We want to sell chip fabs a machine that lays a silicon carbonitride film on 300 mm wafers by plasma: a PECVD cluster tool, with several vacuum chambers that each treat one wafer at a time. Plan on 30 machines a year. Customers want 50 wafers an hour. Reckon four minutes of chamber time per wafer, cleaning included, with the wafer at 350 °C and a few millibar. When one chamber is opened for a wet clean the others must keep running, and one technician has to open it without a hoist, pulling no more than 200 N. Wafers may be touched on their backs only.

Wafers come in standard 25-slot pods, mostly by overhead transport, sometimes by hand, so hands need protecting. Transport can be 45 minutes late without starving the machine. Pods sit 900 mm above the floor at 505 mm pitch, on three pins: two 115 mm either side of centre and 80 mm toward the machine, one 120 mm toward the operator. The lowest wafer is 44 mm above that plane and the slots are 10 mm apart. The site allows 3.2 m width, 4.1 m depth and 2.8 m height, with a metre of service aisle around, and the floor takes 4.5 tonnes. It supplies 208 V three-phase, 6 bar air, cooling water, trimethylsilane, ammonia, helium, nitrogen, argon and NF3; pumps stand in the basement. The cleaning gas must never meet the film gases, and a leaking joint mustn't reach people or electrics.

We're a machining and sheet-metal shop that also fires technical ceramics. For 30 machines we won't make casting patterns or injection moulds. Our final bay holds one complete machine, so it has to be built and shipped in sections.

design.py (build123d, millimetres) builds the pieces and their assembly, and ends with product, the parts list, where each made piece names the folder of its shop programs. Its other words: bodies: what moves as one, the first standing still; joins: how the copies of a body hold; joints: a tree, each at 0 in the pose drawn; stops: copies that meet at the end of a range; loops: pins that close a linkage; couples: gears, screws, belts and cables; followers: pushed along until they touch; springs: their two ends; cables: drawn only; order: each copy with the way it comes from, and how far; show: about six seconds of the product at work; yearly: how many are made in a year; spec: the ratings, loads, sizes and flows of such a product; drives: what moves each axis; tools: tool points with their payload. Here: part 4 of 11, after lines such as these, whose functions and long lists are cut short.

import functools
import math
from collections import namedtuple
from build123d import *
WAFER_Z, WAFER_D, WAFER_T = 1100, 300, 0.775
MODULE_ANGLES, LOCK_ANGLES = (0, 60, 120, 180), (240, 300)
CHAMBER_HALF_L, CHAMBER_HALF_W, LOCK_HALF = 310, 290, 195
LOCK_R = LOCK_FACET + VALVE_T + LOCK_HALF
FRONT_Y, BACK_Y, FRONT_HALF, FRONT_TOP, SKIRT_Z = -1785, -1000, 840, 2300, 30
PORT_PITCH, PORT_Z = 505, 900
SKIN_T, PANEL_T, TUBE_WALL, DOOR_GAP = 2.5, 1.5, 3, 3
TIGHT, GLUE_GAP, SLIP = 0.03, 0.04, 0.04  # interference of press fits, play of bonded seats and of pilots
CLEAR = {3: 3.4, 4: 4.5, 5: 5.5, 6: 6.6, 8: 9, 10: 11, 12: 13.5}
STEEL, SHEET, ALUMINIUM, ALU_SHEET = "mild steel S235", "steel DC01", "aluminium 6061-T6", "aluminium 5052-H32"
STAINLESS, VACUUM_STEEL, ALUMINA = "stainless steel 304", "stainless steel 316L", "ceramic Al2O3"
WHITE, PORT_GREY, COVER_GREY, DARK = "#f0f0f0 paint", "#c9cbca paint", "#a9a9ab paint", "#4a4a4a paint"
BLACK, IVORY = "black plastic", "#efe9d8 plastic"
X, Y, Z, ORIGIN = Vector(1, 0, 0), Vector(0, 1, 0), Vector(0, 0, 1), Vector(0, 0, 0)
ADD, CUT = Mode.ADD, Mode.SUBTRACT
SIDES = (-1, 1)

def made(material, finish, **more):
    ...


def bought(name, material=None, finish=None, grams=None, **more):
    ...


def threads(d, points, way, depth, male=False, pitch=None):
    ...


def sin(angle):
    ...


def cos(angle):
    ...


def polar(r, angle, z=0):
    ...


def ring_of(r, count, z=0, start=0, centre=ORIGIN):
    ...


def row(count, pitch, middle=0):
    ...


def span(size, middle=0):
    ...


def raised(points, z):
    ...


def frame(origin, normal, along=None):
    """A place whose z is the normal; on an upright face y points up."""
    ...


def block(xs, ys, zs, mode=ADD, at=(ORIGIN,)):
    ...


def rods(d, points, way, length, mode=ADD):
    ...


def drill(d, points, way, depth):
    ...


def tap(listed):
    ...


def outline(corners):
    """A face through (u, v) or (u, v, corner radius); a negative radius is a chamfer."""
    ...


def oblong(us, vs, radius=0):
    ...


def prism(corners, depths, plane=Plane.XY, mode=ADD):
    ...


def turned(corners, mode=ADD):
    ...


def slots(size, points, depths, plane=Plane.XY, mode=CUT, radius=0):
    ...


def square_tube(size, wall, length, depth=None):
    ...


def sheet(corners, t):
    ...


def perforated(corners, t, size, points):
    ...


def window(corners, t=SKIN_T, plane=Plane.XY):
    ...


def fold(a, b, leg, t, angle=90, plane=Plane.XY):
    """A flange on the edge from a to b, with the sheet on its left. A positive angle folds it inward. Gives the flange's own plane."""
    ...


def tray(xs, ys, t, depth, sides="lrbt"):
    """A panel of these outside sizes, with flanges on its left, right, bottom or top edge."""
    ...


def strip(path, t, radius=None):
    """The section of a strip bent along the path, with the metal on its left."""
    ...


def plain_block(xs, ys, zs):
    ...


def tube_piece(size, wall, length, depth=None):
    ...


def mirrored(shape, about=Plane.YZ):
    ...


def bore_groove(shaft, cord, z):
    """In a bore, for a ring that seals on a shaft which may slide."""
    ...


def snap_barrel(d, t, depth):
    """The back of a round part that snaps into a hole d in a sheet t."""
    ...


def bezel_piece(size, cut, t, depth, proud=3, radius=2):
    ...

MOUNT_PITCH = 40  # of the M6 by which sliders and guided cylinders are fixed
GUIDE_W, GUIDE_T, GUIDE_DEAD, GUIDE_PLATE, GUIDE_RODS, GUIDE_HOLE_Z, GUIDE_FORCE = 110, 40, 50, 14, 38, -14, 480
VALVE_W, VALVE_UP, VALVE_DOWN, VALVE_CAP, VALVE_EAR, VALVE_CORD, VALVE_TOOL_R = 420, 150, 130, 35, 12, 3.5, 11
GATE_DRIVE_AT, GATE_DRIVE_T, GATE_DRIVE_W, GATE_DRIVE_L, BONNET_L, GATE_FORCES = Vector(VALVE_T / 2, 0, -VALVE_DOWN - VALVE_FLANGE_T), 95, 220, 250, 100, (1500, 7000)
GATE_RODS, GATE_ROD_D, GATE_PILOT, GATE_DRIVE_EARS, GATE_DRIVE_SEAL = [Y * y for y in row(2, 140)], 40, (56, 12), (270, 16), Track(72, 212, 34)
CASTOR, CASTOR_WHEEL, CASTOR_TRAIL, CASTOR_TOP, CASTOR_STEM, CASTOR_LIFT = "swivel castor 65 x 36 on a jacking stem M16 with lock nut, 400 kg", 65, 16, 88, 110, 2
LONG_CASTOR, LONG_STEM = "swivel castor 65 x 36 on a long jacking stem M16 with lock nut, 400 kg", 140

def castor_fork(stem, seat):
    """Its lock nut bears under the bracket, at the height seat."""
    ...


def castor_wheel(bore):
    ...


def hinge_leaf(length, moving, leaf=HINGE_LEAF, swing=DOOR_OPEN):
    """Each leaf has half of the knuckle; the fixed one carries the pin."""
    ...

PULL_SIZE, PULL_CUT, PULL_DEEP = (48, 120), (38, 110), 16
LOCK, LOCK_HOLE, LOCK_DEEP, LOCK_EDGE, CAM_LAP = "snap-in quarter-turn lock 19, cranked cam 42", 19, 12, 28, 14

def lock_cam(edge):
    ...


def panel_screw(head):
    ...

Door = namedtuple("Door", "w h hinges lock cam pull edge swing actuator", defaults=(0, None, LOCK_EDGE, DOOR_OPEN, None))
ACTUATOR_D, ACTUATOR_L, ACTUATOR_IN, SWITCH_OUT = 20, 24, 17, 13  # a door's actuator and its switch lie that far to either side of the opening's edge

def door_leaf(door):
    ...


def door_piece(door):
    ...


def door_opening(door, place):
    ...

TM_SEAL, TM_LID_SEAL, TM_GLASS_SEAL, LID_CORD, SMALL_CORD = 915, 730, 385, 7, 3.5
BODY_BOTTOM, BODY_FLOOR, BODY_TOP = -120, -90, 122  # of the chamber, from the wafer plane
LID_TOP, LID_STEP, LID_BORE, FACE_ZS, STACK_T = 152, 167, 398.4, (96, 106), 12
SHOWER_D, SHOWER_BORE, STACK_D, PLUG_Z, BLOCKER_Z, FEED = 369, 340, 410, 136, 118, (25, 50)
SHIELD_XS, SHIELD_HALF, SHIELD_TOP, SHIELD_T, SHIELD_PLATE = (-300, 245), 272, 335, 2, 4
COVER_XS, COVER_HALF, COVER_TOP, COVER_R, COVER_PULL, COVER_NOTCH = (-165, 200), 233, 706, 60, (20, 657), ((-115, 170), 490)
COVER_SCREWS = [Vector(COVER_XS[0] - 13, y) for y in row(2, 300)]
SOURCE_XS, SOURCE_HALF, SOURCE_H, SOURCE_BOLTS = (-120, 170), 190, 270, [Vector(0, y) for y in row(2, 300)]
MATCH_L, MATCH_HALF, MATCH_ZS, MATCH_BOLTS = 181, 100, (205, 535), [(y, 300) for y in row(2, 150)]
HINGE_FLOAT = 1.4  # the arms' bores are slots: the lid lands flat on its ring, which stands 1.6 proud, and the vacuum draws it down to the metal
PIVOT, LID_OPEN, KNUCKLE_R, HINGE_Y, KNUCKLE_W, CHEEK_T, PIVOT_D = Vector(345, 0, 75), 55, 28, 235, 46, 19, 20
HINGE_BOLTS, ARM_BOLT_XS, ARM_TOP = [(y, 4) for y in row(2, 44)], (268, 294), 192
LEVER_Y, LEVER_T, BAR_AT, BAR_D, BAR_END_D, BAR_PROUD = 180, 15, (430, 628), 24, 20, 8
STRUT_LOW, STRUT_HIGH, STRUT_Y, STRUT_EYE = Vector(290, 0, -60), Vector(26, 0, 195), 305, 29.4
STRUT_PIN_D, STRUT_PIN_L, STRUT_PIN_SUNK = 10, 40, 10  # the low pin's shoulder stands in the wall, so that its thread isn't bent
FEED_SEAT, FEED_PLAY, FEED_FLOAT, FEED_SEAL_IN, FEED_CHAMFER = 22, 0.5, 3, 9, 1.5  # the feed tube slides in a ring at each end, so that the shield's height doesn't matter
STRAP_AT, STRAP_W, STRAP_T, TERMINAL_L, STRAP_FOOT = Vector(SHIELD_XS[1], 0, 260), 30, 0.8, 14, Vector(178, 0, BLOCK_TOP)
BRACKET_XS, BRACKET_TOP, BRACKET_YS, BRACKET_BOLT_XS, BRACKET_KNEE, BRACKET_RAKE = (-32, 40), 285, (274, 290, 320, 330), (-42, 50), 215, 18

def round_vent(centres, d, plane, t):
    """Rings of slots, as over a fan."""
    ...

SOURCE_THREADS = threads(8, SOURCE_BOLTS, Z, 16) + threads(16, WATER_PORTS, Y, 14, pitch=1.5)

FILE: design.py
@bought("remote plasma source 6 kW, 208 V, water cooled, 3 slm NF3, outlet socket 50", "aluminium", "#9a9a9a paint", 21000, threads=SOURCE_THREADS)
def make_plasma_source():
    with BuildPart() as part:
        prism(oblong(SOURCE_XS, span(2 * SOURCE_HALF), 8), (0, SOURCE_H))
        block((-100, -45), (-SOURCE_HALF - 36, 0), (15, 135))  # terminal box
        drill(FEED[0], [ORIGIN], Z, SOURCE_H - 20)
        drill(FEED[1] + FEED_PLAY, [ORIGIN], Z, FEED_SEAT)
        turned([(0, 0), (FEED[1] / 2 + 4, 0), (FEED[1] / 2, 4), (0, 4)], CUT)  # leads the feed tube in
        bore_groove(FEED[1], SMALL_CORD, FEED_SEAL_IN)
        tap(SOURCE_THREADS)
    return part.part


def water_valve():
    with BuildPart() as part:
        rods(16, [ORIGIN], -Z, 12)
        prism(ring_of(14, 6), (0, 90))
        rods(12, [(0, 0, 70)], Y, 18)
        prism(oblong(span(62), span(26, 70), 12), (18, 30), Plane.XZ.offset(-48))
        drill(8, [Z * -12], Z, 102)
    return part.part


WATER_VALVE_THREAD = threads(16, [ORIGIN], -Z, 12, True, 1.5)


@bought("mini ball valve M16 x 1.5, 10 bar, red wing handle", "brass", "#d01818 plastic", 190, threads=WATER_VALVE_THREAD)
def make_return_valve():
    return water_valve()


@bought("mini ball valve M16 x 1.5, 10 bar, blue wing handle", "brass", "#1420d0 plastic", 190, threads=WATER_VALVE_THREAD)
def make_supply_valve():
    return water_valve()


MATCH_THREADS = threads(8, [(0, y, z) for y, z in MATCH_BOLTS], X, 16) + threads(6, [(-TERMINAL_L, 0, STRAP_AT.Z)], X, 14)


@bought("automatic RF match 13.56 MHz 3 kW, 24 V, with fan", "aluminium", "#b5b5b5 paint", 9000, threads=MATCH_THREADS)
def make_rf_match():
    fan = Vector(95, -MATCH_HALF, 305)
    with BuildPart() as part:
        prism(oblong((0, MATCH_L), span(2 * MATCH_HALF), 3), MATCH_ZS)
        rods(124, [fan], -Y, 12)
        rods(22, [Z * STRAP_AT.Z], -X, TERMINAL_L)
        with Locations(frame(fan - Y * 12, -Y)):
            with PolarLocations(38, 8):
                Box(36, 16, 16, mode=CUT)
        slots((176, 5), [(0, z) for z in row(6, 10, 485)], (MATCH_L - 3, MATCH_L), Plane.YZ)
        tap(MATCH_THREADS)
    return part.part


@made(ALU_SHEET, COVER_GREY)
def make_source_cover():
    (x0, x1), t, h = COVER_XS, PANEL_T, COVER_TOP - SHIELD_TOP
    with BuildPart() as part:
        corners = strip([(x1 - t, h), (x0, h), (x0, t), (x0 - 24, t)], t)
        corners[1], corners[-2] = (*corners[1][:2], COVER_R), (*corners[-2][:2], COVER_R - t)
        prism(corners, span(2 * (COVER_HALF - t)), Plane.XZ)
        prism(oblong((x0 - 30, x1 - t), span(2 * (COVER_HALF - t)), t), (0, h), mode=Mode.INTERSECT)  # follows the wall's bends
        drill(CLEAR[5], COVER_SCREWS, Z, t)
        round_vent([(-110, 170)], 130, Plane(frame(X * x0, -X)), t)
    return part.part


@made(ALU_SHEET, COVER_GREY)
def make_source_cover_wall():  # the back and both sides
    (x0, x1), (notch, high), h, across = COVER_XS, COVER_NOTCH, COVER_TOP - SHIELD_TOP, span(2 * COVER_HALF)
    with BuildPart() as part:
        prism(strip([(x0, -COVER_HALF), (x1, -COVER_HALF), (x1, COVER_HALF), (x0, COVER_HALF)], PANEL_T), (0, h))
        prism([(x0, 0), (x1, 0), (x1, h), (x0, h, COVER_R)], across, Plane.XZ, Mode.INTERSECT)
        prism(oblong(notch, span(2 * (high - SHIELD_TOP)), 5), across, Plane.XZ, CUT)
        slots(PULL_CUT[::-1], [(COVER_PULL[0], COVER_PULL[1] - SHIELD_TOP)], across, Plane.XZ)
    return part.part


# Hinges, handle and struts
RAMP_AT, RAMP_ANGLE, FORK_W = Vector(PIVOT.X, PIVOT.Z) + polar(KNUCKLE_R, -LID_OPEN), 90 - LID_OPEN, KNUCKLE_W + 0.6


@made(ALUMINIUM, "aluminium")
def make_hinge_block():
    x0, ramp = CHAMBER_HALF_L, polar(1, RAMP_ANGLE)
    foot, tip = RAMP_AT + ramp * ((x0 - RAMP_AT.X) / ramp.X), RAMP_AT + ramp * 70
    with BuildPart() as part:
        prism([(x0, -9), (x0 + 25, -9), (x0 + 25, 26, 11), (385, 26), (tip.X, tip.Y - 20), (tip.X, tip.Y), (360, 100, 10), (x0, 100)], span(FORK_W + 2 * CHEEK_T), Plane.XZ)
        prism([(x0, foot.Y), (tip.X, tip.Y), (tip.X, 101), (x0, 101)], span(FORK_W), Plane.XZ, CUT)  # the fork's floor stops the open lid
        drill(PIVOT_D, [PIVOT - Y * 50], Y, 100)
        drill(CLEAR[10], [(x0, y, z) for y, z in HINGE_BOLTS], X, 25)
    return part.part


@made(ALUMINIUM, "aluminium")
def make_near_hinge_arm():
    x0, x1, side = PIVOT.X - KNUCKLE_R, PIVOT.X + KNUCKLE_R, HINGE_Y - LEVER_Y - LEVER_T / 2
    with BuildPart() as part:
        prism([(x0, PIVOT.Z), (x1, PIVOT.Z), (x1, ARM_TOP, 20), (252, ARM_TOP), (252, LID_TOP), (x0, LID_TOP, 6.5)], span(KNUCKLE_W), Plane.XZ)
        rods(2 * KNUCKLE_R, [PIVOT - Y * KNUCKLE_W / 2], Y, KNUCKLE_W)
        block((252, CHAMBER_HALF_L), (0, side), (LID_TOP, ARM_TOP))
        with BuildSketch(Plane.XZ), Locations((PIVOT.X, PIVOT.Z - HINGE_FLOAT / 2)):
            SlotCenterToCenter(HINGE_FLOAT, PIVOT_D + 0.2, 90)
        extrude(amount=KNUCKLE_W, both=True, mode=CUT)
        drill(CLEAR[10], [(x, 0, LID_TOP) for x in ARM_BOLT_XS], Z, ARM_TOP - LID_TOP)
    return part.part


@made(ALUMINIUM, "aluminium")
def make_far_hinge_arm():
    return mirrored(make_near_hinge_arm(), Plane.XZ)


@made(STAINLESS, "stainless steel")
def make_hinge_pin():
    half = KNUCKLE_W / 2 + CHEEK_T
    with BuildPart() as part:
        turned([(0, -half), (PIVOT_D / 2 - 1, -half), (PIVOT_D / 2 + TIGHT / 2, 2 - half), (PIVOT_D / 2 + TIGHT / 2, half - 2), (PIVOT_D / 2 - 1, half), (0, half)])
    return part.part


@made(ALUMINIUM, "#d81010 paint")
def make_lid_lever():
    tip = Vector(BAR_AT)
    with BuildPart() as part:
        prism([(250, LID_TOP + 1, 3), (312, LID_TOP + 1, 3), tip + polar(19, -17), tip + polar(19, 163)], span(LEVER_T), Plane.XZ)
        rods(40, [(tip.X, -LEVER_T / 2, tip.Y)], Y, LEVER_T)
        drill(BAR_END_D, [(tip.X, -LEVER_T / 2, tip.Y)], Y, LEVER_T)
    return part.part


@made(STAINLESS, "#a9b6c6 paint")
def make_handle_bar():  # its shoulders are shut in between the levers, and it rolls in the hand
    shoulder, end, r = LEVER_Y - LEVER_T / 2 - 0.1, LEVER_Y + LEVER_T / 2 + BAR_PROUD, BAR_END_D / 2 - 0.05
    with BuildPart() as part:
        turned([(0, -end), (r, -end, -1.5), (r, -shoulder), (BAR_D / 2, -shoulder, -0.5), (BAR_D / 2, shoulder, -0.5), (r, shoulder), (r, end, -1.5), (0, end)])
    return part.part


@made(ALUMINIUM, "#d8d8d8 paint")
def make_near_strut_bracket():
    (x0, x1), (y0, y1, y2, y3) = BRACKET_XS, [-y for y in BRACKET_YS]
    with BuildPart() as part:
        prism([(y0, LID_TOP), (y0, BRACKET_TOP), (y3, BRACKET_TOP, 4), (y3, BODY_TOP + 3), (y2, BODY_TOP + 3), (y2, BRACKET_TOP - 8, 11), (y1, BRACKET_TOP - 8, 11), (y1, LID_TOP)], BRACKET_XS, Plane.YZ)
        block((BRACKET_BOLT_XS[0] - 8, BRACKET_BOLT_XS[1] + 8), (y1, y0), (LID_TOP, LID_TOP + 12))
        prism([(x0, BRACKET_KNEE), (x0 + BRACKET_RAKE, BRACKET_TOP), (x0, BRACKET_TOP)], (-y0, -y3), Plane.XZ, CUT)
        drill(10.05, [STRUT_HIGH + Y * y3], Y, y2 - y3)
        drill(8, [STRUT_HIGH + Y * y1], Y, y0 - y1)
        drill(CLEAR[6], [(x, (y0 + y1) / 2, LID_TOP) for x in BRACKET_BOLT_XS], Z, 12)
    return part.part


@made(ALUMINIUM, "#d8d8d8 paint")
def make_far_strut_bracket():
    return mirrored(make_near_strut_bracket(), Plane.XZ)


# The lid of 110 kg asks 320 N m shut and 20 N m open; two struts give 270 and 110. The bar lifts it with 90 N and shuts it with 160 N.
STRUT, STRUT_L, STRUT_BODY, STRUT_END = "gas spring with wide eyes 14/28, stroke 200, length 500, 850 N", 500, 250, 32


def strut_eye():
    rods(20, [Z * -STRUT_EYE / 2], Z, STRUT_EYE)
    block((0, STRUT_END), span(14), span(12))
    drill(10.1, [Z * -STRUT_EYE / 2], Z, STRUT_EYE)


@bought(STRUT, STEEL, "black paint", 330)
def make_strut_tube():
    with BuildPart() as part:
        strut_eye()
        rods(28, [X * STRUT_END], X, STRUT_BODY)
        drill(14.1, [X * (STRUT_END + STRUT_BODY)], -X, STRUT_BODY - 5)
    return part.part


@bought(STRUT, "steel C35", "chrome", 330)
def make_strut_rod():
    with BuildPart() as part:
        strut_eye()
        rods(14, [X * (STRUT_END - 4)], X, STRUT_L - STRUT_END - STRUT_BODY)
    return part.part


@bought("shoulder screw ISO 7379 10 x 40, M8", "steel", "blackened steel", 39, threads=threads(8, [Z * -STRUT_PIN_L], -Z, 13, True))
def make_strut_pin():
    r, end = STRUT_PIN_D / 2 - 0.01, -STRUT_PIN_L
    with BuildPart() as part:
        turned([(0, end - 13), (4, end - 13), (4, end), (r, end), (r, 0), (8, 0), (8, 7), (0, 7)])
        prism(ring_of(2.9, 6), (3, 7), mode=CUT)
    return part.part


# ================================================================ Front end: cabinet
INNER_X, INNER_YS, FLOOR_ZS, POST, POST_TOP, LIP = FRONT_HALF - SKIN_T, (FRONT_Y + SKIN_T, BACK_Y - SKIN_T), (48, 60), 50, 2290, 25
POST_XS, POST_YS, WALL_ZS = (INNER_X - POST / 2, INNER_X - POST), (INNER_YS[0] + POST / 2, INNER_YS[1] - POST / 2), (SKIRT_Z, FRONT_TOP - SKIN_T)
FRONT_FEET = [Vector(s * 790, y) for s in SIDES for y in (-1690, -1095)]
PORT_XS, PORT_Y, PORT_W, PORT_TOP, PORT_FACE, PORT_T = row(3, PORT_PITCH), -1923, 470, 1390, 166, 14  # load port 300
PORT_BACK, PORT_GAP, BAR_T, BAR_H = PORT_FACE + PORT_T, 3, 10, 60
SILL_BOLTS, HEADER_BOLTS = [Vector(0, FLOOR_ZS[1] + BAR_H / 2)], [Vector(x, PORT_TOP - BAR_H / 2) for x in row(2, 300)]
PANEL_HALF, HEAD_PANEL_ZS, INTAKE_PANEL_ZS, INTAKE = 798, (1935, 2280), (1420, 1931), (span(1460), (1600, 1870))
HEAD_PANEL_SCREWS = [Vector(x, 2180) for x in row(2, 1530)]
INTAKE_SCREWS = [Vector(x, 1858) for x in row(2, 1530)] + [Vector(x, 1478) for x in PORT_XS]
BAY_X, BAY_Y, FILTER_Z, FILTER_AT, FILTER_SIZE, FILTER_LEDGE, FILTER_DECK_T = 690, -1640, 1440, (-70, -1390), (1175, 575), 20, 4
BAY_HOLE_D, BAY_HOLES = 40, [Vector(BAY_X, y, z) for y, z in ((-1080, 200), (-1080, 1500), *[(y, 200) for y in row(3, 70, -1510)])]  # robot, roof, and one for each port, filled to 45% at most
FILTER_HATCH_XS, ROOF_PULLS = (-828, 683), [(x, y) for x in row(3, 504, -73) for y in row(2, 400, -1377)]
ROOF_SOCKETS, SOCKET_CUT = [(756, y) for y in row(3, 74, -1529)], (20, 32)
DUCT_W, DUCT_DEPTH, DUCT_ZS, DUCT_SEAMS = 120, 85, (100, 2280), (593, 1422, 1945)
GUARD_T, GUARD_BOLT_ZS, GUARD_LEAD_Z, POST_ACCESS = 40, (930, 1750), 1790, 15
LEAD_D, TOWER_LEADS, CONSOLE_LEAD = 8, (Vector(-1726, 2000), Vector(-20, 2048)), Vector(-1620, 1290)  # holes for the leads of light towers and console
SCREEN_PIVOT, SCREEN_BOLT_ZS, SCREEN_SWING = Vector(866, -1738, 1285), (1215, 1355), (-25, 35)
UTILITY_YS, UTILITY_ZS, UTILITY_OUT, UTILITY_PLATE, UTILITY_PLATE_T, UTILITY_LIP = (-1563, -1066), (100, 340), 160, ((-1595, -1030), (97, 345)), 6, 24
UTILITY_PORTS = [Vector(y, 265) for y in row(3, 118, -1368)]

AIR_BASE, AIR_BOLTS = Vector(0, -1180), [Vector(0, -110), *[Vector(x, 110) for x in row(2, 300)]]
ALIGNER_AT, NICHE_SIZE, NICHE_Z, NICHE_OUT, NICHE_WALL = Vector(870, -1252), (315, 245), 1107.5, 212, 3
ALIGNER_Z, ALIGNER_BOLTS, ALIGNER_LEADS = NICHE_Z - NICHE_SIZE[1] / 2 + 10, [Vector(-120, y) for y in row(2, 76)], X * -100

SIDE_HINGE_Y, SIDE_DOOR_W, LATCH_EDGE, SIDE_OPEN, SIDE_ACTUATOR_X = -1578.5, 545, 70, 90, 490


def side_door(low, high, latch_z, switched=False):
    """A door of the right or left side, and the height of its middle."""
    middle, actuator = (low + high) / 2, (SIDE_ACTUATOR_X, (high - low) / 2 - ACTUATOR_IN) if switched else None
    return Door(SIDE_DOOR_W, high - low, (0,), (SIDE_DOOR_W - DOOR_GAP / 2 - LATCH_EDGE, latch_z - middle), edge=LATCH_EDGE, swing=SIDE_OPEN, actuator=actuator), middle


DISPLAY_DOOR, BUTTON_DOOR, NICHE_DOOR, BOTTOM_DOOR = side_door(1960, 2240, 2100), side_door(1440, 1900, 1670, True), side_door(820, 1385, 880, True), side_door(403, 763, 583, True)
SERVICE_DOOR, SERVICE_HINGE_Y = side_door(403, 1385, 894, True), -1036.5  # on the left
SERVICE_SWITCH_AT = Vector(SERVICE_HINGE_Y - SIDE_ACTUATOR_X, SERVICE_DOOR[1] + SERVICE_DOOR[0].h / 2 + SWITCH_OUT)
RIGHT_SWITCHES = [Vector(SIDE_HINGE_Y + SIDE_ACTUATOR_X, z + door.h / 2 + SWITCH_OUT) for door, z in (BUTTON_DOOR, NICHE_DOOR, BOTTOM_DOOR)]
DISPLAY_AT, DISPLAY_SIZE, DISPLAY_CUT = (233.5, 0), (318, 177), (304, 164)
BUTTON_PLATE_AT, BUTTON_PLATE, BUTTON_XS, BUTTON_HOLE, STOP_AT = (200, -12), (305, 120, 12), row(6, 50), 22.3, (443.5, 212)
NICHE_AT = (ALIGNER_AT.Y - SIDE_HINGE_Y, NICHE_Z - NICHE_DOOR[1])


@made(STEEL, WHITE)
def make_front_floor():
    notch, (y0, y1) = PORT_PITCH + PORT_W / 2 + PORT_GAP, INNER_YS
    with BuildPart() as part:
        prism([(s * x, y) for s in SIDES for x, y in [(notch, PORT_Y + PORT_BACK), (notch, y0), (INNER_X, y0), (INNER_X, y1)][::s]], FLOOR_ZS)
        slots((90, 250), [(x, y) for x in row(10, 130) for y in (-1545, -1215) if y < -1400 or abs(x) > 250], FLOOR_ZS, radius=20)  # the clean air leaves here
        drill(20, raised(FRONT_FEET, FLOOR_ZS[0]), Z, 20)
        drill(10, raised([AIR_BASE + p for p in AIR_BOLTS], FLOOR_ZS[0]), Z, 20)
    return part.part


@made(STEEL, WHITE)
def make_rear_post():
    return tube_piece(POST, TUBE_WALL, POST_TOP - FLOOR_ZS[1])


def front_post(side):
    with BuildPart() as part:
        square_tube(POST, TUBE_WALL, POST_TOP - FLOOR_ZS[1])
        holes = [Vector(side * (FRONT_HALF - GUARD_T / 2 - POST_XS[0]), -POST / 2, z - FLOOR_ZS[1]) for z in (*GUARD_BOLT_ZS, GUARD_LEAD_Z)]
        drill(CLEAR[8], holes, Y, TUBE_WALL)
        drill(POST_ACCESS, [p + Y * POST for p in holes], -Y, TUBE_WALL)  # the screws' heads pass through these
        if side > 0:
            drill(6, [(POST / 2, 0, z - FLOOR_ZS[1]) for z in SCREEN_BOLT_ZS], -X, TUBE_WALL)
    return part.part


@made(STEEL, WHITE)
def make_left_front_post():
    return front_post(-1)


@made(STEEL, WHITE)
def make_right_front_post():
    return front_post(1)


def port_bar(bolts):
    with BuildPart() as part:
        sheet(oblong(span(2 * (INNER_X - POST)), span(BAR_H, bolts[0].Y)), BAR_T)
        drill(CLEAR[8], [p + X * x for p in bolts for x in PORT_XS], -Z, BAR_T)
    return part.part


@made(STEEL, WHITE)
def make_port_sill():
    return port_bar(SILL_BOLTS)


@made(STEEL, WHITE)
def make_port_header():
    return port_bar(HEADER_BOLTS)


@made(SHEET, WHITE)
def make_front_wall():
    with BuildPart() as part:
        tray(span(2 * INNER_X), WALL_ZS, SKIN_T, LIP, "t")
        slots((PORT_W + 2 * PORT_GAP, PORT_TOP + PORT_GAP), [(x, (PORT_TOP + PORT_GAP) / 2) for x in PORT_XS], (-SKIN_T, 0))
        window(oblong(span(INTAKE[0][1] * 2 + 24), (INTAKE[1][0] - 12, INTAKE[1][1] + 12), 3))
        window(oblong(span(1480), (1960, 2240), 10))
        drill(5, HEAD_PANEL_SCREWS + INTAKE_SCREWS, -Z, SKIN_T)
        drill(CLEAR[8], [(s * (FRONT_HALF - GUARD_T / 2), z) for s in SIDES for z in (*GUARD_BOLT_ZS, GUARD_LEAD_Z)], -Z, SKIN_T)
    return part.part


@made(SHEET, WHITE)
def make_back_wall():
    lock_x = LOCK_R * cos(LOCK_ANGLES[1])
    with BuildPart() as part:
        tray(span(2 * INNER_X), WALL_ZS, SKIN_T, LIP, "t")
        for x in row(2, 2 * lock_x):
            window(oblong(span(VALVE_W + 4, x), (WAFER_Z + GATE_DRIVE_AT.Z - 2, WAFER_Z + VALVE_UP + VALVE_CAP + 2)))
            for width, drop in ((GATE_DRIVE_W, GATE_DRIVE_L), (GATE_DRIVE_EARS[0], GATE_DRIVE_EARS[1] + 8)):
                window(oblong(span(width + 4, x), (WAFER_Z + GATE_DRIVE_AT.Z - drop - 2, WAFER_Z)))
        slots((36, 90), [(s * (FRONT_HALF - DUCT_W + 22), z) for s in SIDES for z in (200, 1500)], (-SKIN_T, 0), radius=15)  # cables pass into the ducts
        drill(LEAD_D, [(-TOWER_LEADS[1].X, TOWER_LEADS[1].Y)], -Z, SKIN_T)
    return part.part


def side_wall():
    top = WALL_ZS[1] - 2 * SKIN_T
    sheet(oblong((FRONT_Y, BACK_Y), (SKIRT_Z, top)), SKIN_T)
    fold((BACK_Y - LIP - 1, top), (FRONT_Y + LIP + 1, top), 2 * LIP - 2 * SKIN_T, SKIN_T)


@made(SHEET, WHITE)
def make_right_wall():
    with BuildPart() as part:
        side_wall()
        for door, z in (DISPLAY_DOOR, BUTTON_DOOR, NICHE_DOOR, BOTTOM_DOOR):
            door_opening(door, Pos(SIDE_HINGE_Y, z))
        window(oblong((UTILITY_YS[0] + 30, UTILITY_YS[1] - 30), (200, 320), 10))
        drill(CLEAR[6], [(POST_YS[0], z) for z in SCREEN_BOLT_ZS], -Z, SKIN_T)
        drill(LEAD_D, [CONSOLE_LEAD], -Z, SKIN_T)
        drill(5, RIGHT_SWITCHES, -Z, SKIN_T)
    return part.part


@made(SHEET, WHITE)
def make_left_wall():
    with BuildPart() as part:
        side_wall()
        door_opening(SERVICE_DOOR[0], Pos(SERVICE_HINGE_Y, SERVICE_DOOR[1]) * Rot(Z=180))
        drill(5, [SERVICE_SWITCH_AT], -Z, SKIN_T)
        drill(LEAD_D, [TOWER_LEADS[0]], -Z, SKIN_T)
    return mirrored(part.part)


@made(SHEET, WHITE)
def make_bay_wall():  # parts the electrics from the clean side
    with BuildPart() as part:
        prism(strip([(INNER_X, BAY_Y), (BAY_X, BAY_Y), (BAY_X, INNER_YS[1])][::-1], SKIN_T), (FLOOR_ZS[1], POST_TOP))
        block(span(10, BAY_X), span(NICHE_SIZE[0] + 2 * SKIN_T, ALIGNER_AT.Y), (ALIGNER_Z - SKIN_T, NICHE_Z + NICHE_SIZE[1] / 2), CUT)
        drill(BAY_HOLE_D, BAY_HOLES, X, SKIN_T)
    return part.part


@bought("snap-in grommet 34 for a hole 40", "tpe", BLACK, 6)
def make_grommet():
    with BuildPart() as part:
        turned([(0, 0), (BAY_HOLE_D / 2 + 3, 0), (BAY_HOLE_D / 2 + 3, 2, 1), (0, 2)])
        snap_barrel(BAY_HOLE_D, SKIN_T, 9)
        drill(BAY_HOLE_D - 6, [Z * 2], -Z, 11)
    return part.part


@made(SHEET, WHITE)
def make_aligner_shelf():
    half, top = NICHE_SIZE[0] / 2 + SKIN_T, NICHE_Z + NICHE_SIZE[1] / 2 - ALIGNER_Z
    with BuildPart() as part:
        prism(strip([(-half, top), (-half, -SKIN_T), (half, -SKIN_T), (half, top)], SKIN_T), (BAY_X - ALIGNER_AT.X, INNER_X - 2 - ALIGNER_AT.X), Plane.YZ)
        drill(CLEAR[6], ALIGNER_BOLTS, -Z, SKIN_T)
        drill(30, [ALIGNER_LEADS], -Z, SKIN_T)
    return part.part


@made(SHEET, WHITE)
def make_aligner_roof():  # makes a tunnel of the shelf, open only to the clean side
    with BuildPart() as part:
        sheet(oblong((BAY_X + SKIN_T - ALIGNER_AT.X, INNER_X - 2 - ALIGNER_AT.X), span(NICHE_SIZE[0] + 2 * SKIN_T)), SKIN_T)
    return part.part


@made(STEEL, WHITE)
def make_filter_deck():
    (y0, y1), x = INNER_YS, INNER_X - POST
    with BuildPart() as part:
        sheet([(-x, y0), (x, y0), (x, y0 + POST), (INNER_X, y0 + POST), (INNER_X, BAY_Y), (BAY_X, BAY_Y), (BAY_X, y1), (POST / 2 - x, y1), (POST / 2 - x, y1 - POST), (-INNER_X, y1 - POST), (-INNER_X, y0 + POST), (-x, y0 + POST)], FILTER_DECK_T)
        slots([v - 2 * FILTER_LEDGE for v in FILTER_SIZE], [FILTER_AT], (-FILTER_DECK_T, 0), radius=3)
    return part.part


FILTER_GASKET_T, FILTER_GASKET_SET = 6, 4.5  # the filter's weight squeezes it by a quarter


@bought("filter gasket 1173 x 573, soft polyurethane foam 15 x 6, adhesive back", "foam", "dark grey plastic", 30)
def make_filter_gasket():
    with BuildPart() as part:
        slots([v - 2 for v in FILTER_SIZE], [(0, 0)], (0, FILTER_GASKET_T), mode=ADD)
        slots([v - 32 for v in FILTER_SIZE], [(0, 0)], (0, FILTER_GASKET_T))
    return part.part


@made(SHEET, WHITE)
def make_cable_duct():
    with BuildPart() as part:
        prism(strip([(DUCT_W / 2, 0), (DUCT_W / 2, DUCT_DEPTH), (-DUCT_W / 2, DUCT_DEPTH), (-DUCT_W / 2, 0)], SKIN_T), DUCT_ZS)
        block(span(DUCT_W), (10, DUCT_DEPTH - 10), span(2), CUT, [Z * z for z in DUCT_SEAMS])
    return part.part


@made(SHEET, WHITE)
def make_bay_roof():
    with BuildPart() as part:
        tray((FILTER_HATCH_XS[1] + 1, FRONT_HALF + SKIN_T), (FRONT_Y, BACK_Y), SKIN_T, 48, "r")
        slots(SOCKET_CUT[::-1], ROOF_SOCKETS, (-SKIN_T, 0))
    return part.part


@made(ALU_SHEET, WHITE)
def make_filter_hatch():
    with BuildPart() as part:
        sheet(oblong(FILTER_HATCH_XS, (FRONT_Y, BACK_Y)), PANEL_T)
        slots(PULL_CUT[::-1], ROOF_PULLS, (-PANEL_T, 0))
    return part.part


@made(SHEET, WHITE)
def make_head_panel():
    with BuildPart() as part:
        sheet(oblong(span(2 * PANEL_HALF), HEAD_PANEL_ZS, 2), SKIN_T)
        slots((128, 3), [(x, z) for x in row(4, 143, 391) for z in row(12, 22.5, 2095)], (-SKIN_T, 0))
        drill(CLEAR[5], HEAD_PANEL_SCREWS, -Z, SKIN_T)
    return part.part


@made(SHEET, WHITE)
def make_intake_panel():
    with BuildPart() as part:
        sheet(oblong(span(2 * PANEL_HALF), INTAKE_PANEL_ZS, 2), SKIN_T)
        window(oblong(*INTAKE, 2))
        drill(CLEAR[5], INTAKE_SCREWS, -Z, SKIN_T)
    return part.part


@made(SHEET, "#a2a2a2 paint")
def make_intake_screen():
    (x0, x1), (z0, z1) = INTAKE
    with BuildPart() as part:
        perforated(oblong((x0 - 10, x1 + 10), (z0 - 10, z1 + 10), 3), PANEL_T, (4, 126), [(x, z) for x in row(90, 16) for z in row(2, 132, (z0 + z1) / 2)])
    return part.part


@bought("captive panel screw M5, head 16", "stainless steel", "#b4b4b8 paint", 7, threads=threads(5, [ORIGIN], -Z, 10, True))
def make_small_panel_screw():
    return panel_screw(16)


@bought("snap-in signal socket 15-pole, for the overhead transport", "pa6", "#8a8a8a plastic", 20)
def make_roof_socket():
    return bezel_piece((44, 26), SOCKET_CUT[::-1], SKIN_T, 25, 4)


FILTER, FILTER_H, FAN_Z = "fan filter unit 1175 x 575, U15, 980 m3/h, EC motor 230 V 170 W", 300, 240


@bought(FILTER, "galvanised steel, glass fibre paper", "zinc steel", 24900)
def make_filter_box():
    with BuildPart() as part:
        slots(FILTER_SIZE, [(0, 0)], (0, FILTER_H), mode=ADD)
        slots([v - 2 * FILTER_LEDGE for v in FILTER_SIZE], [(0, 0)], (70, FILTER_H - 3))
        for y in row(22, 12):  # the inlet's grille
            block(span(2 * math.sqrt(133 ** 2 - y * y)), span(9, y), (FILTER_H - 3, FILTER_H), CUT)
        rods(60, [ORIGIN], Z, FAN_Z)
    return part.part


@bought(FILTER, "aluminium", "black anodised", 4060)
def make_filter_fan():
    with BuildPart() as part:
        turned([(30.1, -60), (177.5, -60), (177.5, -57), (50, -57), (50, 4), (0, 4), (0, 0.1), (30.1, 0.1)])
        block((110, 170), span(3, 30), (-57, 45), at=[Rot(Z=360 * k / 7) for k in range(7)])
    return part.part


OUTRIGGER_TOP, OUTRIGGER_REACH, OUTRIGGER_T, OUTRIGGERS = 175, 100, 20, ((786, FRONT_Y, -90), (FRONT_HALF, -990, 0))


@made(STEEL, WHITE)
def make_outrigger():
    with BuildPart() as part:
        prism([(0, 0), (0, -115), (10, -115), (55, -OUTRIGGER_T, 6), (OUTRIGGER_REACH + 28, -OUTRIGGER_T, 3), (OUTRIGGER_REACH + 28, 0, 3)], span(70), Plane.XZ)
        drill(16, [X * OUTRIGGER_REACH], -Z, OUTRIGGER_T)
    return part.part


@bought(LONG_CASTOR, "zinc steel", "#d8d8d8 paint", 950, threads=threads(16, [(0, 0, CASTOR_TOP)], Z, LONG_STEM, True))
def make_long_castor_fork():
    return castor_fork(LONG_STEM, OUTRIGGER_TOP - OUTRIGGER_T)


@bought(LONG_CASTOR, "pa6", BLACK, 130)
def make_long_castor_wheel():
    return castor_wheel(12.1)


TOWER_REACH, TOWER_SHELF_T, TOWER_GUSSET, LIGHT_TOWERS = 90, 5, 40, (((-FRONT_HALF, -1750, 2017), 180), ((-20, BACK_Y, 2065), 90))


@made(STEEL, WHITE)
def make_light_bracket():
    end = TOWER_REACH + 30
    with BuildPart() as part:
        prism(strip([(35, -TOWER_GUSSET), (35, 0), (-35, 0), (-35, -TOWER_GUSSET)], TOWER_SHELF_T), (0, end), Plane.YZ)
        prism([(15, -TOWER_GUSSET), (end, -26), (end, -TOWER_GUSSET)], span(70), Plane.XZ, CUT)
        drill(8, [X * TOWER_REACH], -Z, TOWER_SHELF_T)
    return part.part


@bought("light tower 40, 4 segments and buzzer, LED 24 V, stud M8", "pc", "#9aa3ab plastic", 260, threads=threads(8, [ORIGIN], -Z, 12, True))
def make_light_tower():
    with BuildPart() as part:
        turned([(0, -12), (4, -12), (4, 0), (16, 0), (16, 10), (9, 14), (9, 45), (20, 45, 5), (20, 311, 5), (0, 311)])
    return part.part


# Doors of the front end
def piano_name(door):
    return f"weld-on continuous stop hinge 24 x {door[0].h - 10}, {SIDE_OPEN} degrees"


def piano_leaf(door, moving):
    return hinge_leaf(door[0].h - 10, moving, 12, SIDE_OPEN)


@bought(piano_name(DISPLAY_DOOR), "steel", "#6a6a6a paint", 170)
def make_display_fixed_leaf():
    return piano_leaf(DISPLAY_DOOR, False)


@bought(piano_name(DISPLAY_DOOR), "steel", "#6a6a6a paint", 170)
def make_display_leaf():
    return piano_leaf(DISPLAY_DOOR, True)


@bought(piano_name(BUTTON_DOOR), "steel", "#6a6a6a paint", 280)
def make_button_fixed_leaf():
    return piano_leaf(BUTTON_DOOR, False)


@bought(piano_name(BUTTON_DOOR), "steel", "#6a6a6a paint", 280)
def make_button_leaf():
    return piano_leaf(BUTTON_DOOR, True)


@bought(piano_name(NICHE_DOOR), "steel", "#6a6a6a paint", 350)
def make_niche_fixed_leaf():
    return piano_leaf(NICHE_DOOR, False)


@bought(piano_name(NICHE_DOOR), "steel", "#6a6a6a paint", 350)
def make_niche_leaf():
    return piano_leaf(NICHE_DOOR, True)


@bought(piano_name(BOTTOM_DOOR), "steel", "#6a6a6a paint", 220)
def make_bottom_fixed_leaf():
    return piano_leaf(BOTTOM_DOOR, False)


@bought(piano_name(BOTTOM_DOOR), "steel", "#6a6a6a paint", 220)
def make_bottom_leaf():
    return piano_leaf(BOTTOM_DOOR, True)


LATCH = "snap-in lift-and-turn latch 28 x 95, cranked cam 84"


@bought(LATCH, "pa6", "#8c8c8c plastic", 45)
def make_latch_housing():
    with BuildPart() as part:
        slots((28, 95), [(0, 0)], (0, 4), mode=ADD, radius=13.5)
        slots((16, 22), [(0, -27)], (1, 4), radius=7)
        snap_barrel(LOCK_HOLE, PANEL_T, LOCK_DEEP)
        drill(8.1, [Z * 4], -Z, LOCK_DEEP + 4)
    return part.part


@bought(LATCH, "zinc", "#8c8c8c paint", 45)
def make_latch_cam():
    return lock_cam(LATCH_EDGE)


@made(SHEET, WHITE)
def make_display_door():
    with BuildPart() as part:
        door_leaf(DISPLAY_DOOR[0])
        slots(DISPLAY_CUT, [DISPLAY_AT], (-PANEL_T, 0))
    return part.part


@made(SHEET, WHITE)
def make_button_door():
    with BuildPart() as part:
        door_leaf(BUTTON_DOOR[0])
        slots((BUTTON_PLATE[0] - 20, 50), [BUTTON_PLATE_AT], (-PANEL_T, 0), radius=5)
    return part.part


@made(SHEET, WHITE)
def make_niche_door():
    with BuildPart() as part:
        door_leaf(NICHE_DOOR[0])
        slots([v - 2 * NICHE_WALL for v in NICHE_SIZE], [NICHE_AT], (-PANEL_T, 0), radius=22)
        drill(BUTTON_HOLE, [STOP_AT], -Z, PANEL_T)
    return part.part


@made(SHEET, WHITE)
def make_bottom_door():
    return door_piece(BOTTOM_DOOR[0])


@made(SHEET, WHITE)
def make_service_door():
    return door_piece(SERVICE_DOOR[0])


@bought("status display 13 inch, 24 V, snap-in 318 x 177", "abs and glass", "#1c1c1c plastic", 1300)
def make_status_display():
    return bezel_piece(DISPLAY_SIZE, DISPLAY_CUT, PANEL_T, 35)


@made(SHEET, WHITE)
def make_button_plate():
    with BuildPart() as part:
        tray(span(BUTTON_PLATE[0]), span(BUTTON_PLATE[1]), PANEL_T, BUTTON_PLATE[2])
        drill(BUTTON_HOLE, [X * x for x in BUTTON_XS], -Z, PANEL_T)
    return part.part


def panel_button(grip=False):
    with BuildPart() as part:
        turned([(0, 0), (14.5, 0), (14.5, 7, 1), (11.5, 7), (11.5, 9 if grip else 14, 1), (0, 9 if grip else 14)])
        snap_barrel(BUTTON_HOLE, PANEL_T, 45)
        if grip:
            slots((6, 22), [(0, 0)], (9, 22), mode=ADD, radius=2)
    return part.part


@bought("selector switch 22 mm, 24 V, 2 positions", "pa6", "#8c8c8c plastic", 40)
def make_selector():
    return panel_button(True)


@bought("lit push button 22 mm, 24 V, yellow: reset", "pa6", "#e6e010 plastic", 35)
def make_reset_button():
    return panel_button()


@bought("lit push button 22 mm, 24 V, red: off", "pa6", "#e01414 plastic", 35)
def make_off_button():
    return panel_button()


@bought("lit push button 22 mm, 24 V, green: on", "pa6", "#14d020 plastic", 35)
def make_on_button():
    return panel_button()


STOP = "emergency stop button 22 mm, 40 mm head, 2 NC, with guard ring 80"


@bought(STOP, "pa6", "#c99a1c plastic", 70)
def make_stop_guard():
    with BuildPart() as part:
        turned([(0, 0), (36, 0), (40, 32), (36, 32), (33, 4), (0, 4)])
        snap_barrel(BUTTON_HOLE, PANEL_T, 45)
    return part.part


@bought(STOP, "pa6", "#c03030 plastic", 20)
def make_stop_head():
    with BuildPart() as part:
        turned([(0, 4), (12, 4), (12, 18), (20, 18), (20, 30, 6), (0, 30)])
    return part.part


NICHE_PANE, PANE_T = (255, 185), 5


@made("PA12", "#f4f4f4 paint")
def make_aligner_housing():
    with BuildPart() as part:
        slots(NICHE_SIZE, [(0, 0)], (0, NICHE_OUT), mode=ADD, radius=25)
        fillet(part.edges().group_by(Axis.Z)[-1], 10)
        slots([v - 2 * NICHE_WALL for v in NICHE_SIZE], [(0, 0)], (0, NICHE_OUT - 10), radius=22)
        slots([v + 0.4 for v in NICHE_PANE], [(0, 0)], (NICHE_OUT - PANE_T, NICHE_OUT), radius=25.2)
        slots([v - 24 for v in NICHE_PANE], [(0, 0)], (0, NICHE_OUT), radius=13)
    return part.part


def pane(size, radius):
    with BuildPart() as part:
        sheet(oblong(span(size[0]), span(size[1]), radius), PANE_T)
    return part.part


@made("acrylic", "#1e1e1c plastic")
def make_aligner_window():
    return pane(NICHE_PANE, 25)


# Utility box
FLAP_Z, FLAP_HINGE_YS, FLAP_PULL = UTILITY_ZS[1] - UTILITY_LIP - 1.5, (-1500, -1130), Vector(-1270, 150)
FLAP_HINGE = "bonded stop hinge 40 x 45, 100 degrees"


@made(STEEL, WHITE)
def make_utility_plate():
    with BuildPart() as part:
        sheet(oblong(*UTILITY_PLATE, 3), UTILITY_PLATE_T)
        drill(16, UTILITY_PORTS, -Z, UTILITY_PLATE_T)
    return part.part


@made(SHEET, WHITE)
def make_utility_hood():
    t, (y0, y1), x0 = PANEL_T, UTILITY_YS, UTILITY_PLATE_T
    with BuildPart() as part:
        sheet(oblong((x0, UTILITY_OUT - 2 * t), (y0 + 2 * t, y1 - 2 * t)), t)
        fold((UTILITY_OUT - 2 * t, y0 + 2 * t), (UTILITY_OUT - 2 * t, y1 - 2 * t), UTILITY_LIP - 2 * t, t)
        fold((x0, y0 + 2 * t), (UTILITY_OUT - PANE_T - 0.2, y0 + 2 * t), UTILITY_ZS[1] - UTILITY_ZS[0] - 2 * t, t)
        fold((UTILITY_OUT - PANE_T - 0.2, y1 - 2 * t), (x0, y1 - 2 * t), UTILITY_ZS[1] - UTILITY_ZS[0] - 2 * t, t)
    return part.part


@made("acrylic", "#8a8a78 clear")
def make_utility_flap():
    return pane((UTILITY_YS[1] - UTILITY_YS[0], FLAP_Z - 1.5 - UTILITY_ZS[0]), 2)


@made("acrylic", "#6a6a6a plastic")
def make_flap_pull():
    with BuildPart() as part:
        slots((110, 18), [(0, 0)], (0, 15), mode=ADD, radius=8)
    return part.part


@bought(FLAP_HINGE, "pc", "#b4c4d8 plastic", 6)
def make_flap_fixed_leaf():
    return hinge_leaf(45, False, 20)


@bought(FLAP_HINGE, "pc", "#b4c4d8 plastic", 6)
def make_flap_leaf():
    return hinge_leaf(45, True, 20)


@bought("mini ball valve M16 x 1.5, 10 bar, black wing handle", "brass", "#3a3a3a plastic", 190, threads=WATER_VALVE_THREAD)
def make_utility_valve():
    return water_valve()


# Guards. Their x runs along the machine's y.
GUARD_OUTLINE = [(FRONT_Y, 860), (FRONT_Y, 1825), (-2265, 1825, 8), (-2265, 1730, 60), (-2235, 1660, 60), (-2235, 860, 8)]
GUARD_WINDOW, GUARD_WINDOW_AT, GUARD_REBATE, GUARD_LAMP_Y = (316, 783), (-1985, 1341.5), 8, -2205
CURTAIN_SIZE, CURTAIN_AT, STOP_BOX, STOP_BOX_AT = (14, 800, 14), (-2185, 1300), (85, 120, 80), (-2172.5, 1277)
GUARD_BORE, CURTAIN_LEAD = 6.5, Vector(GUARD_OUTLINE[-1][0], 1600, -GUARD_T / 2 - 3.5)
GUARD_BORES = [(Vector(FRONT_Y, GUARD_LEAD_Z, -GUARD_T / 2), -X, FRONT_Y - GUARD_LAMP_Y + 4), (Vector(GUARD_LAMP_Y, GUARD_OUTLINE[1][1], -GUARD_T / 2), -Y, GUARD_OUTLINE[1][1] - STOP_BOX_AT[1] + 4),
               (CURTAIN_LEAD, X, CURTAIN_AT[0] + CURTAIN_SIZE[0] - CURTAIN_LEAD.X)]  # for the leads of lamp, curtain and stop button


def guard_frame(stop_box):
    with BuildPart() as part:
        sheet(GUARD_OUTLINE, GUARD_T)
        slots(GUARD_WINDOW, [GUARD_WINDOW_AT], (-GUARD_T, 0), radius=8)
        slots([v + 2 * GUARD_REBATE + 0.4 for v in GUARD_WINDOW], [GUARD_WINDOW_AT], (-PANE_T, 0), radius=8.2)
        slots([v + 0.2 for v in CURTAIN_SIZE[:2]], [CURTAIN_AT], (-GUARD_T, CURTAIN_SIZE[2] - GUARD_T), radius=5.1)
        drill(8, [(FRONT_Y, z, -GUARD_T / 2) for z in GUARD_BOLT_ZS], -X, 26)
        drill(8, [(GUARD_LAMP_Y, GUARD_OUTLINE[1][1], -GUARD_T / 2)], -Y, 18)
        for at, way, depth in GUARD_BORES:
            drill(GUARD_BORE, [at], way, depth)
        if stop_box:
            drill(8, [STOP_BOX_AT], -Z, 18)
            drill(5, [(GUARD_LAMP_Y, STOP_BOX_AT[1])], -Z, GUARD_T / 2)
    return part.part


@made("PVC", "#f0f0f0 plastic")
def make_right_guard():
    return guard_frame(True)


@made("PVC", "#f0f0f0 plastic")
def make_left_guard():
    return mirrored(guard_frame(False))


@made("PC", "clear")
def make_guard_pane():
    return pane([v + 2 * GUARD_REBATE for v in GUARD_WINDOW], 8)


@bought("light curtain 800, 24 V, type 2, sender or receiver", "aluminium", "#3a3a3a plastic", 350)
def make_light_curtain():
    with BuildPart() as part:
        slots(CURTAIN_SIZE[:2], [(0, 0)], (0, CURTAIN_SIZE[2]), mode=ADD, radius=5)
    return part.part


@bought("dome lamp 30, blue LED 24 V, stud M8", "pc", "#1420d0 plastic", 15, threads=threads(8, [ORIGIN], -Z, 12, True))
def make_guard_lamp():
    with BuildPart() as part:
        turned([(0, -12), (4, -12), (4, 0), (15, 0), (15, 13, 10), (0, 13)])
    return part.part


@bought("button enclosure 85 x 120 x 80, one hole 22, stud M8", "abs", "#ececec plastic", 160, threads=threads(8, [ORIGIN], -Z, 12, True))
def make_stop_box():
    w, h, depth = STOP_BOX
    with BuildPart() as part:
        slots((w, h), [(0, 0)], (0, depth), mode=ADD, radius=4)
        slots((w - 2 * PANEL_T, h - 2 * PANEL_T), [(0, 0)], (4, depth - 3), radius=2.5)
        drill(BUTTON_HOLE, [(-w / 2, 0, depth / 2)], X, PANEL_T)
        rods(8, [ORIGIN], -Z, 12)
        drill(GUARD_BORE, [X * (GUARD_LAMP_Y - STOP_BOX_AT[0])], Z, 4)
    return part.part


# Screen arm and operator panel: the origin is on the arm's pivot.
SCREEN_ARM, CONSOLE = "monitor arm with friction pivot, 10 kg, VESA 100", "panel computer 19 inch with fold-up keyboard on torque hinges, 24 V 60 W, VESA 100"
MONITOR_SIZE, MONITOR_T, MONITOR_AT, MONITOR_GLASS, ARM_W = (390, 320), 40, Vector(243, -12, 33), (340, 268), 24
VESA_BOLTS = [MONITOR_AT + Vector(s * 50, 0, s * 50) for s in SIDES]
KEYBOARD_SIZE, KEYBOARD_T, KEYBOARD_DROP, KEYBOARD_FOLD = (195, 310), 14, 37, (0, 100)
KEYBOARD_AT = frame(MONITOR_AT + Vector(0, -MONITOR_T - 4, -MONITOR_SIZE[1] / 2 - 12), -X, (0, -cos(KEYBOARD_DROP), -sin(KEYBOARD_DROP)))
KEYBOARD_KNOBS = [Vector(35, KEYBOARD_T / 2, z) for z in row(2, 240)]


def dog(d, zs, start, end):
    """The sector of a knuckle that stops a hinge."""
    revolve(Rot(Z=start) * (Plane.XZ * outline(oblong((d / 8, d / 2 - 1), zs))), Axis.Z, end - start)


def knuckle(d, length, limits, moving):
    with BuildPart() as part:
        if moving:
            rods(d, [Z * (6 - length / 2)], Z, length - 6)
            dog(d, (-length / 2, 7 - length / 2), -60, 60)
            drill(d / 3 + 0.1, [Z * -length / 2], Z, length)
        else:
            for s in SIDES:
                rods(d, [Z * s * (length / 2 + 0.1)], Z * s, 30)
            rods(d / 3, [Z * (-length / 2 - 1)], Z, length + 2)
            dog(d, (-length / 2 - 1, 5.9 - length / 2), 60 + limits[1], 300 + limits[0])
    return part.part


@bought(SCREEN_ARM, "aluminium", "black anodised", 400)
def make_screen_bracket():
    x, y = FRONT_HALF - SCREEN_PIVOT.X, POST_YS[0] - SCREEN_PIVOT.Y
    with BuildPart() as part:
        add(knuckle(36, 36, SCREEN_SWING, False))
        prism(oblong((y - 15, 20), span(165), 8), (x, x + 6), Plane.YZ)
        block((x + 3, 0), span(30), span(24), at=[Z * z for z in row(2, 66)])
        drill(CLEAR[6], [(x, y, z - SCREEN_PIVOT.Z) for z in SCREEN_BOLT_ZS], X, 6)
    return part.part


@bought(SCREEN_ARM, "aluminium", "black anodised", 750)
def make_screen_arm():
    with BuildPart() as part:
        add(knuckle(36, 36, SCREEN_SWING, True))
        block((12, MONITOR_AT.X + 30), span(ARM_W), (-12, 18))
        block(span(120), (0, 4), span(120), at=[MONITOR_AT])
        drill(CLEAR[4], VESA_BOLTS, Y, ARM_W)
        drill(9, [p + Y * 4 for p in VESA_BOLTS], Y, ARM_W)
    return part.part


@bought(CONSOLE, "aluminium", "#d4d4d4 paint", 4200, threads=threads(4, VESA_BOLTS, -Y, 10))
def make_monitor():
    face = Plane(frame(MONITOR_AT - Y * MONITOR_T, -Y))
    with BuildPart() as part:
        slots(MONITOR_SIZE, [(0, 0)], (-MONITOR_T, 0), face, ADD, 5)
        slots(MONITOR_GLASS, [(0, 0)], (-5, 0), face)
        add(KEYBOARD_AT * knuckle(20, 100, KEYBOARD_FOLD, False))
        slots((24, 16), [(x, -MONITOR_SIZE[1] / 2) for x in row(2, 130)], (-10, 4), face, ADD)
        drill(4, VESA_BOLTS, -Y, 10)
    return part.part


@bought(CONSOLE, "glass", "#484848 plastic", 900)
def make_monitor_glass():
    return plain_block(span(MONITOR_GLASS[0] - 3), span(MONITOR_GLASS[1] - 3), (-5, -2))


KNOB_THREADS = threads(5, KEYBOARD_KNOBS, -Y, 10)


@bought(CONSOLE, "aluminium", "#6c6c6c paint", 1100, threads=KNOB_THREADS)
def make_keyboard():
    depth, width = KEYBOARD_SIZE
    with BuildPart() as part:
        add(knuckle(20, 100, KEYBOARD_FOLD, True))
        block((6, 20), span(KEYBOARD_T), span(80))
        prism(oblong((14, depth), span(width), 6), span(KEYBOARD_T), Plane.XZ)
        slots((17, 17), [(x, z) for x in row(5, 22, 122) for z in row(13, 21.5)], (-KEYBOARD_T / 2 - 4, 0), Plane.XZ, ADD)
        tap(KNOB_THREADS)
    return part.part


@bought("knurled thumb screw M5, blue cap 22", "zinc steel", "#1420d0 plastic", 8, threads=threads(5, [ORIGIN], -Z, 8, True))
def make_keyboard_knob():
    with BuildPart() as part:
        turned([(0, -8), (2.5, -8), (2.5, 0), (11, 0), (11, 10, 3), (0, 10)])
    return part.part


# ================================================================ Front end: load ports
# The origin lies on the floor under the docked pod's axis
PORT_RAIL, PORT_RAIL_W, PORT_BAND_Z, PORT_DOOR, PORT_DOOR_T, PORT_DOOR_Z = 26, 20, 1250, (365, 307), 40, PORT_Z + 166.5
POD_PINS, DOOR_PINS, DOOR_KEYS = [Vector(-115, 80), Vector(115, 80), Vector(0, -120)], [Vector(-70, 105), Vector(70, -105)], [X * x for x in row(2, 258)]
TABLE_ZS, TABLE_HALF, TABLE_FRONT, TABLE_SKIN, TABLE_BOLTS = (828, 885), 187, -322, 4, [Vector(x, 856) for x in row(2, 300)]
STAGE_T, STAGE_HALF, STAGE_YS, DOCK_AT = 12, 155, (-172, 138), frame((0, -10, 840), Y, Z)
PORT_COVER_HALF, PORT_COVER_FRONT, PORT_COVER_LOW, PORT_COVER_T, PORT_COVER_R, PORT_COVER_BOLTS = 185, -177, 55, 2, 35, [Vector(x, 430) for x in row(2, 340)]
INDICATOR_AT, INDICATOR_CUT, PORT_BUTTON_AT, PORT_BUTTON_CUT = (0, -286), (166, 42), (136, -280), (56, 56)
POD_SENSOR_AT, POD_SENSOR_D, SEAT_SENSORS, SEAT_SENSOR_D = Vector(0, 30, PORT_Z), 20, [Vector(-50, 55, PORT_Z), Vector(50, 55, PORT_Z), Vector(-30, -55, PORT_Z)], 8
HOOK_SLOT_AT, HOOK_SLOT, HOOK_CASE_AT, HOOK_CASE, HOOK_CASE_ZS = (45, -140), (12, 44), (45, -133), (50, 66), (PORT_Z - 14, PORT_Z - 3)
HOOK_PIVOT, HOOK_L, HOOK_W, HOOK_GROOVE_END = Vector(HOOK_SLOT_AT[0], -124, PORT_Z - 8), 32, 8, -20
HOOK_SCREWS, SUNK_HEAD = [Vector(x, HOOK_CASE_AT[1], PORT_Z) for x in row(2, 34, HOOK_CASE_AT[0])], 6.72  # ISO 10642 M3
DOCK_HOSE, STAGE_LEADS, STAGE_LEADS_D = Vector(0, -135, DOCK_AT.position.Z), Vector(-25, -150, DOCK_AT.position.Z), 12
DOOR_DROP, DROP_W, DROP_FACE, DROP_SLIDER, DROP_Z, PORT_SLOT = 340, 86, 56, 80, 760, 44
DROP_AT = Vector(-GUIDE_T / 2 - DROP_FACE, PORT_FACE - DROP_W / 2, DROP_Z)
DROP_BOLTS, DROP_SLIDER_HOLES = [Vector(20, DROP_W / 2, z) for z in (15 - DOOR_DROP - DROP_SLIDER / 2, 15)], [Vector(DROP_FACE, 0, z) for z in row(2, MOUNT_PITCH)]
DOOR_CYLINDER_AT = frame((-GUIDE_T / 2, DROP_AT.Y - GUIDE_HOLE_Z, DROP_Z), Y, X)
DOOR_FACE, MAPPER_AT = frame((0, PORT_FACE, PORT_DOOR_Z), -Y), Vector(0, 142, -PORT_DOOR_T)
PORT_ISLAND_AT = Vector(0, PORT_FACE, 250)
KEY_PILOT, KEY_FLANGE_T, KEY_SCREWS = 22, 5, [Vector(0, y, -PORT_DOOR_T) for y in row(2, 58)]  # pilot and screws set each key upright within 0.5 degrees
DOOR_ARM_YS = (DOOR_CYLINDER_AT.position.Y + GUIDE_PLATE, PORT_FACE + PORT_DOOR_T, PORT_FACE + PORT_DOOR_T + 20)
PORT_RECESS = oblong(span(PORT_W - 2 * PORT_RAIL_W), (0, PORT_BAND_Z), 10)
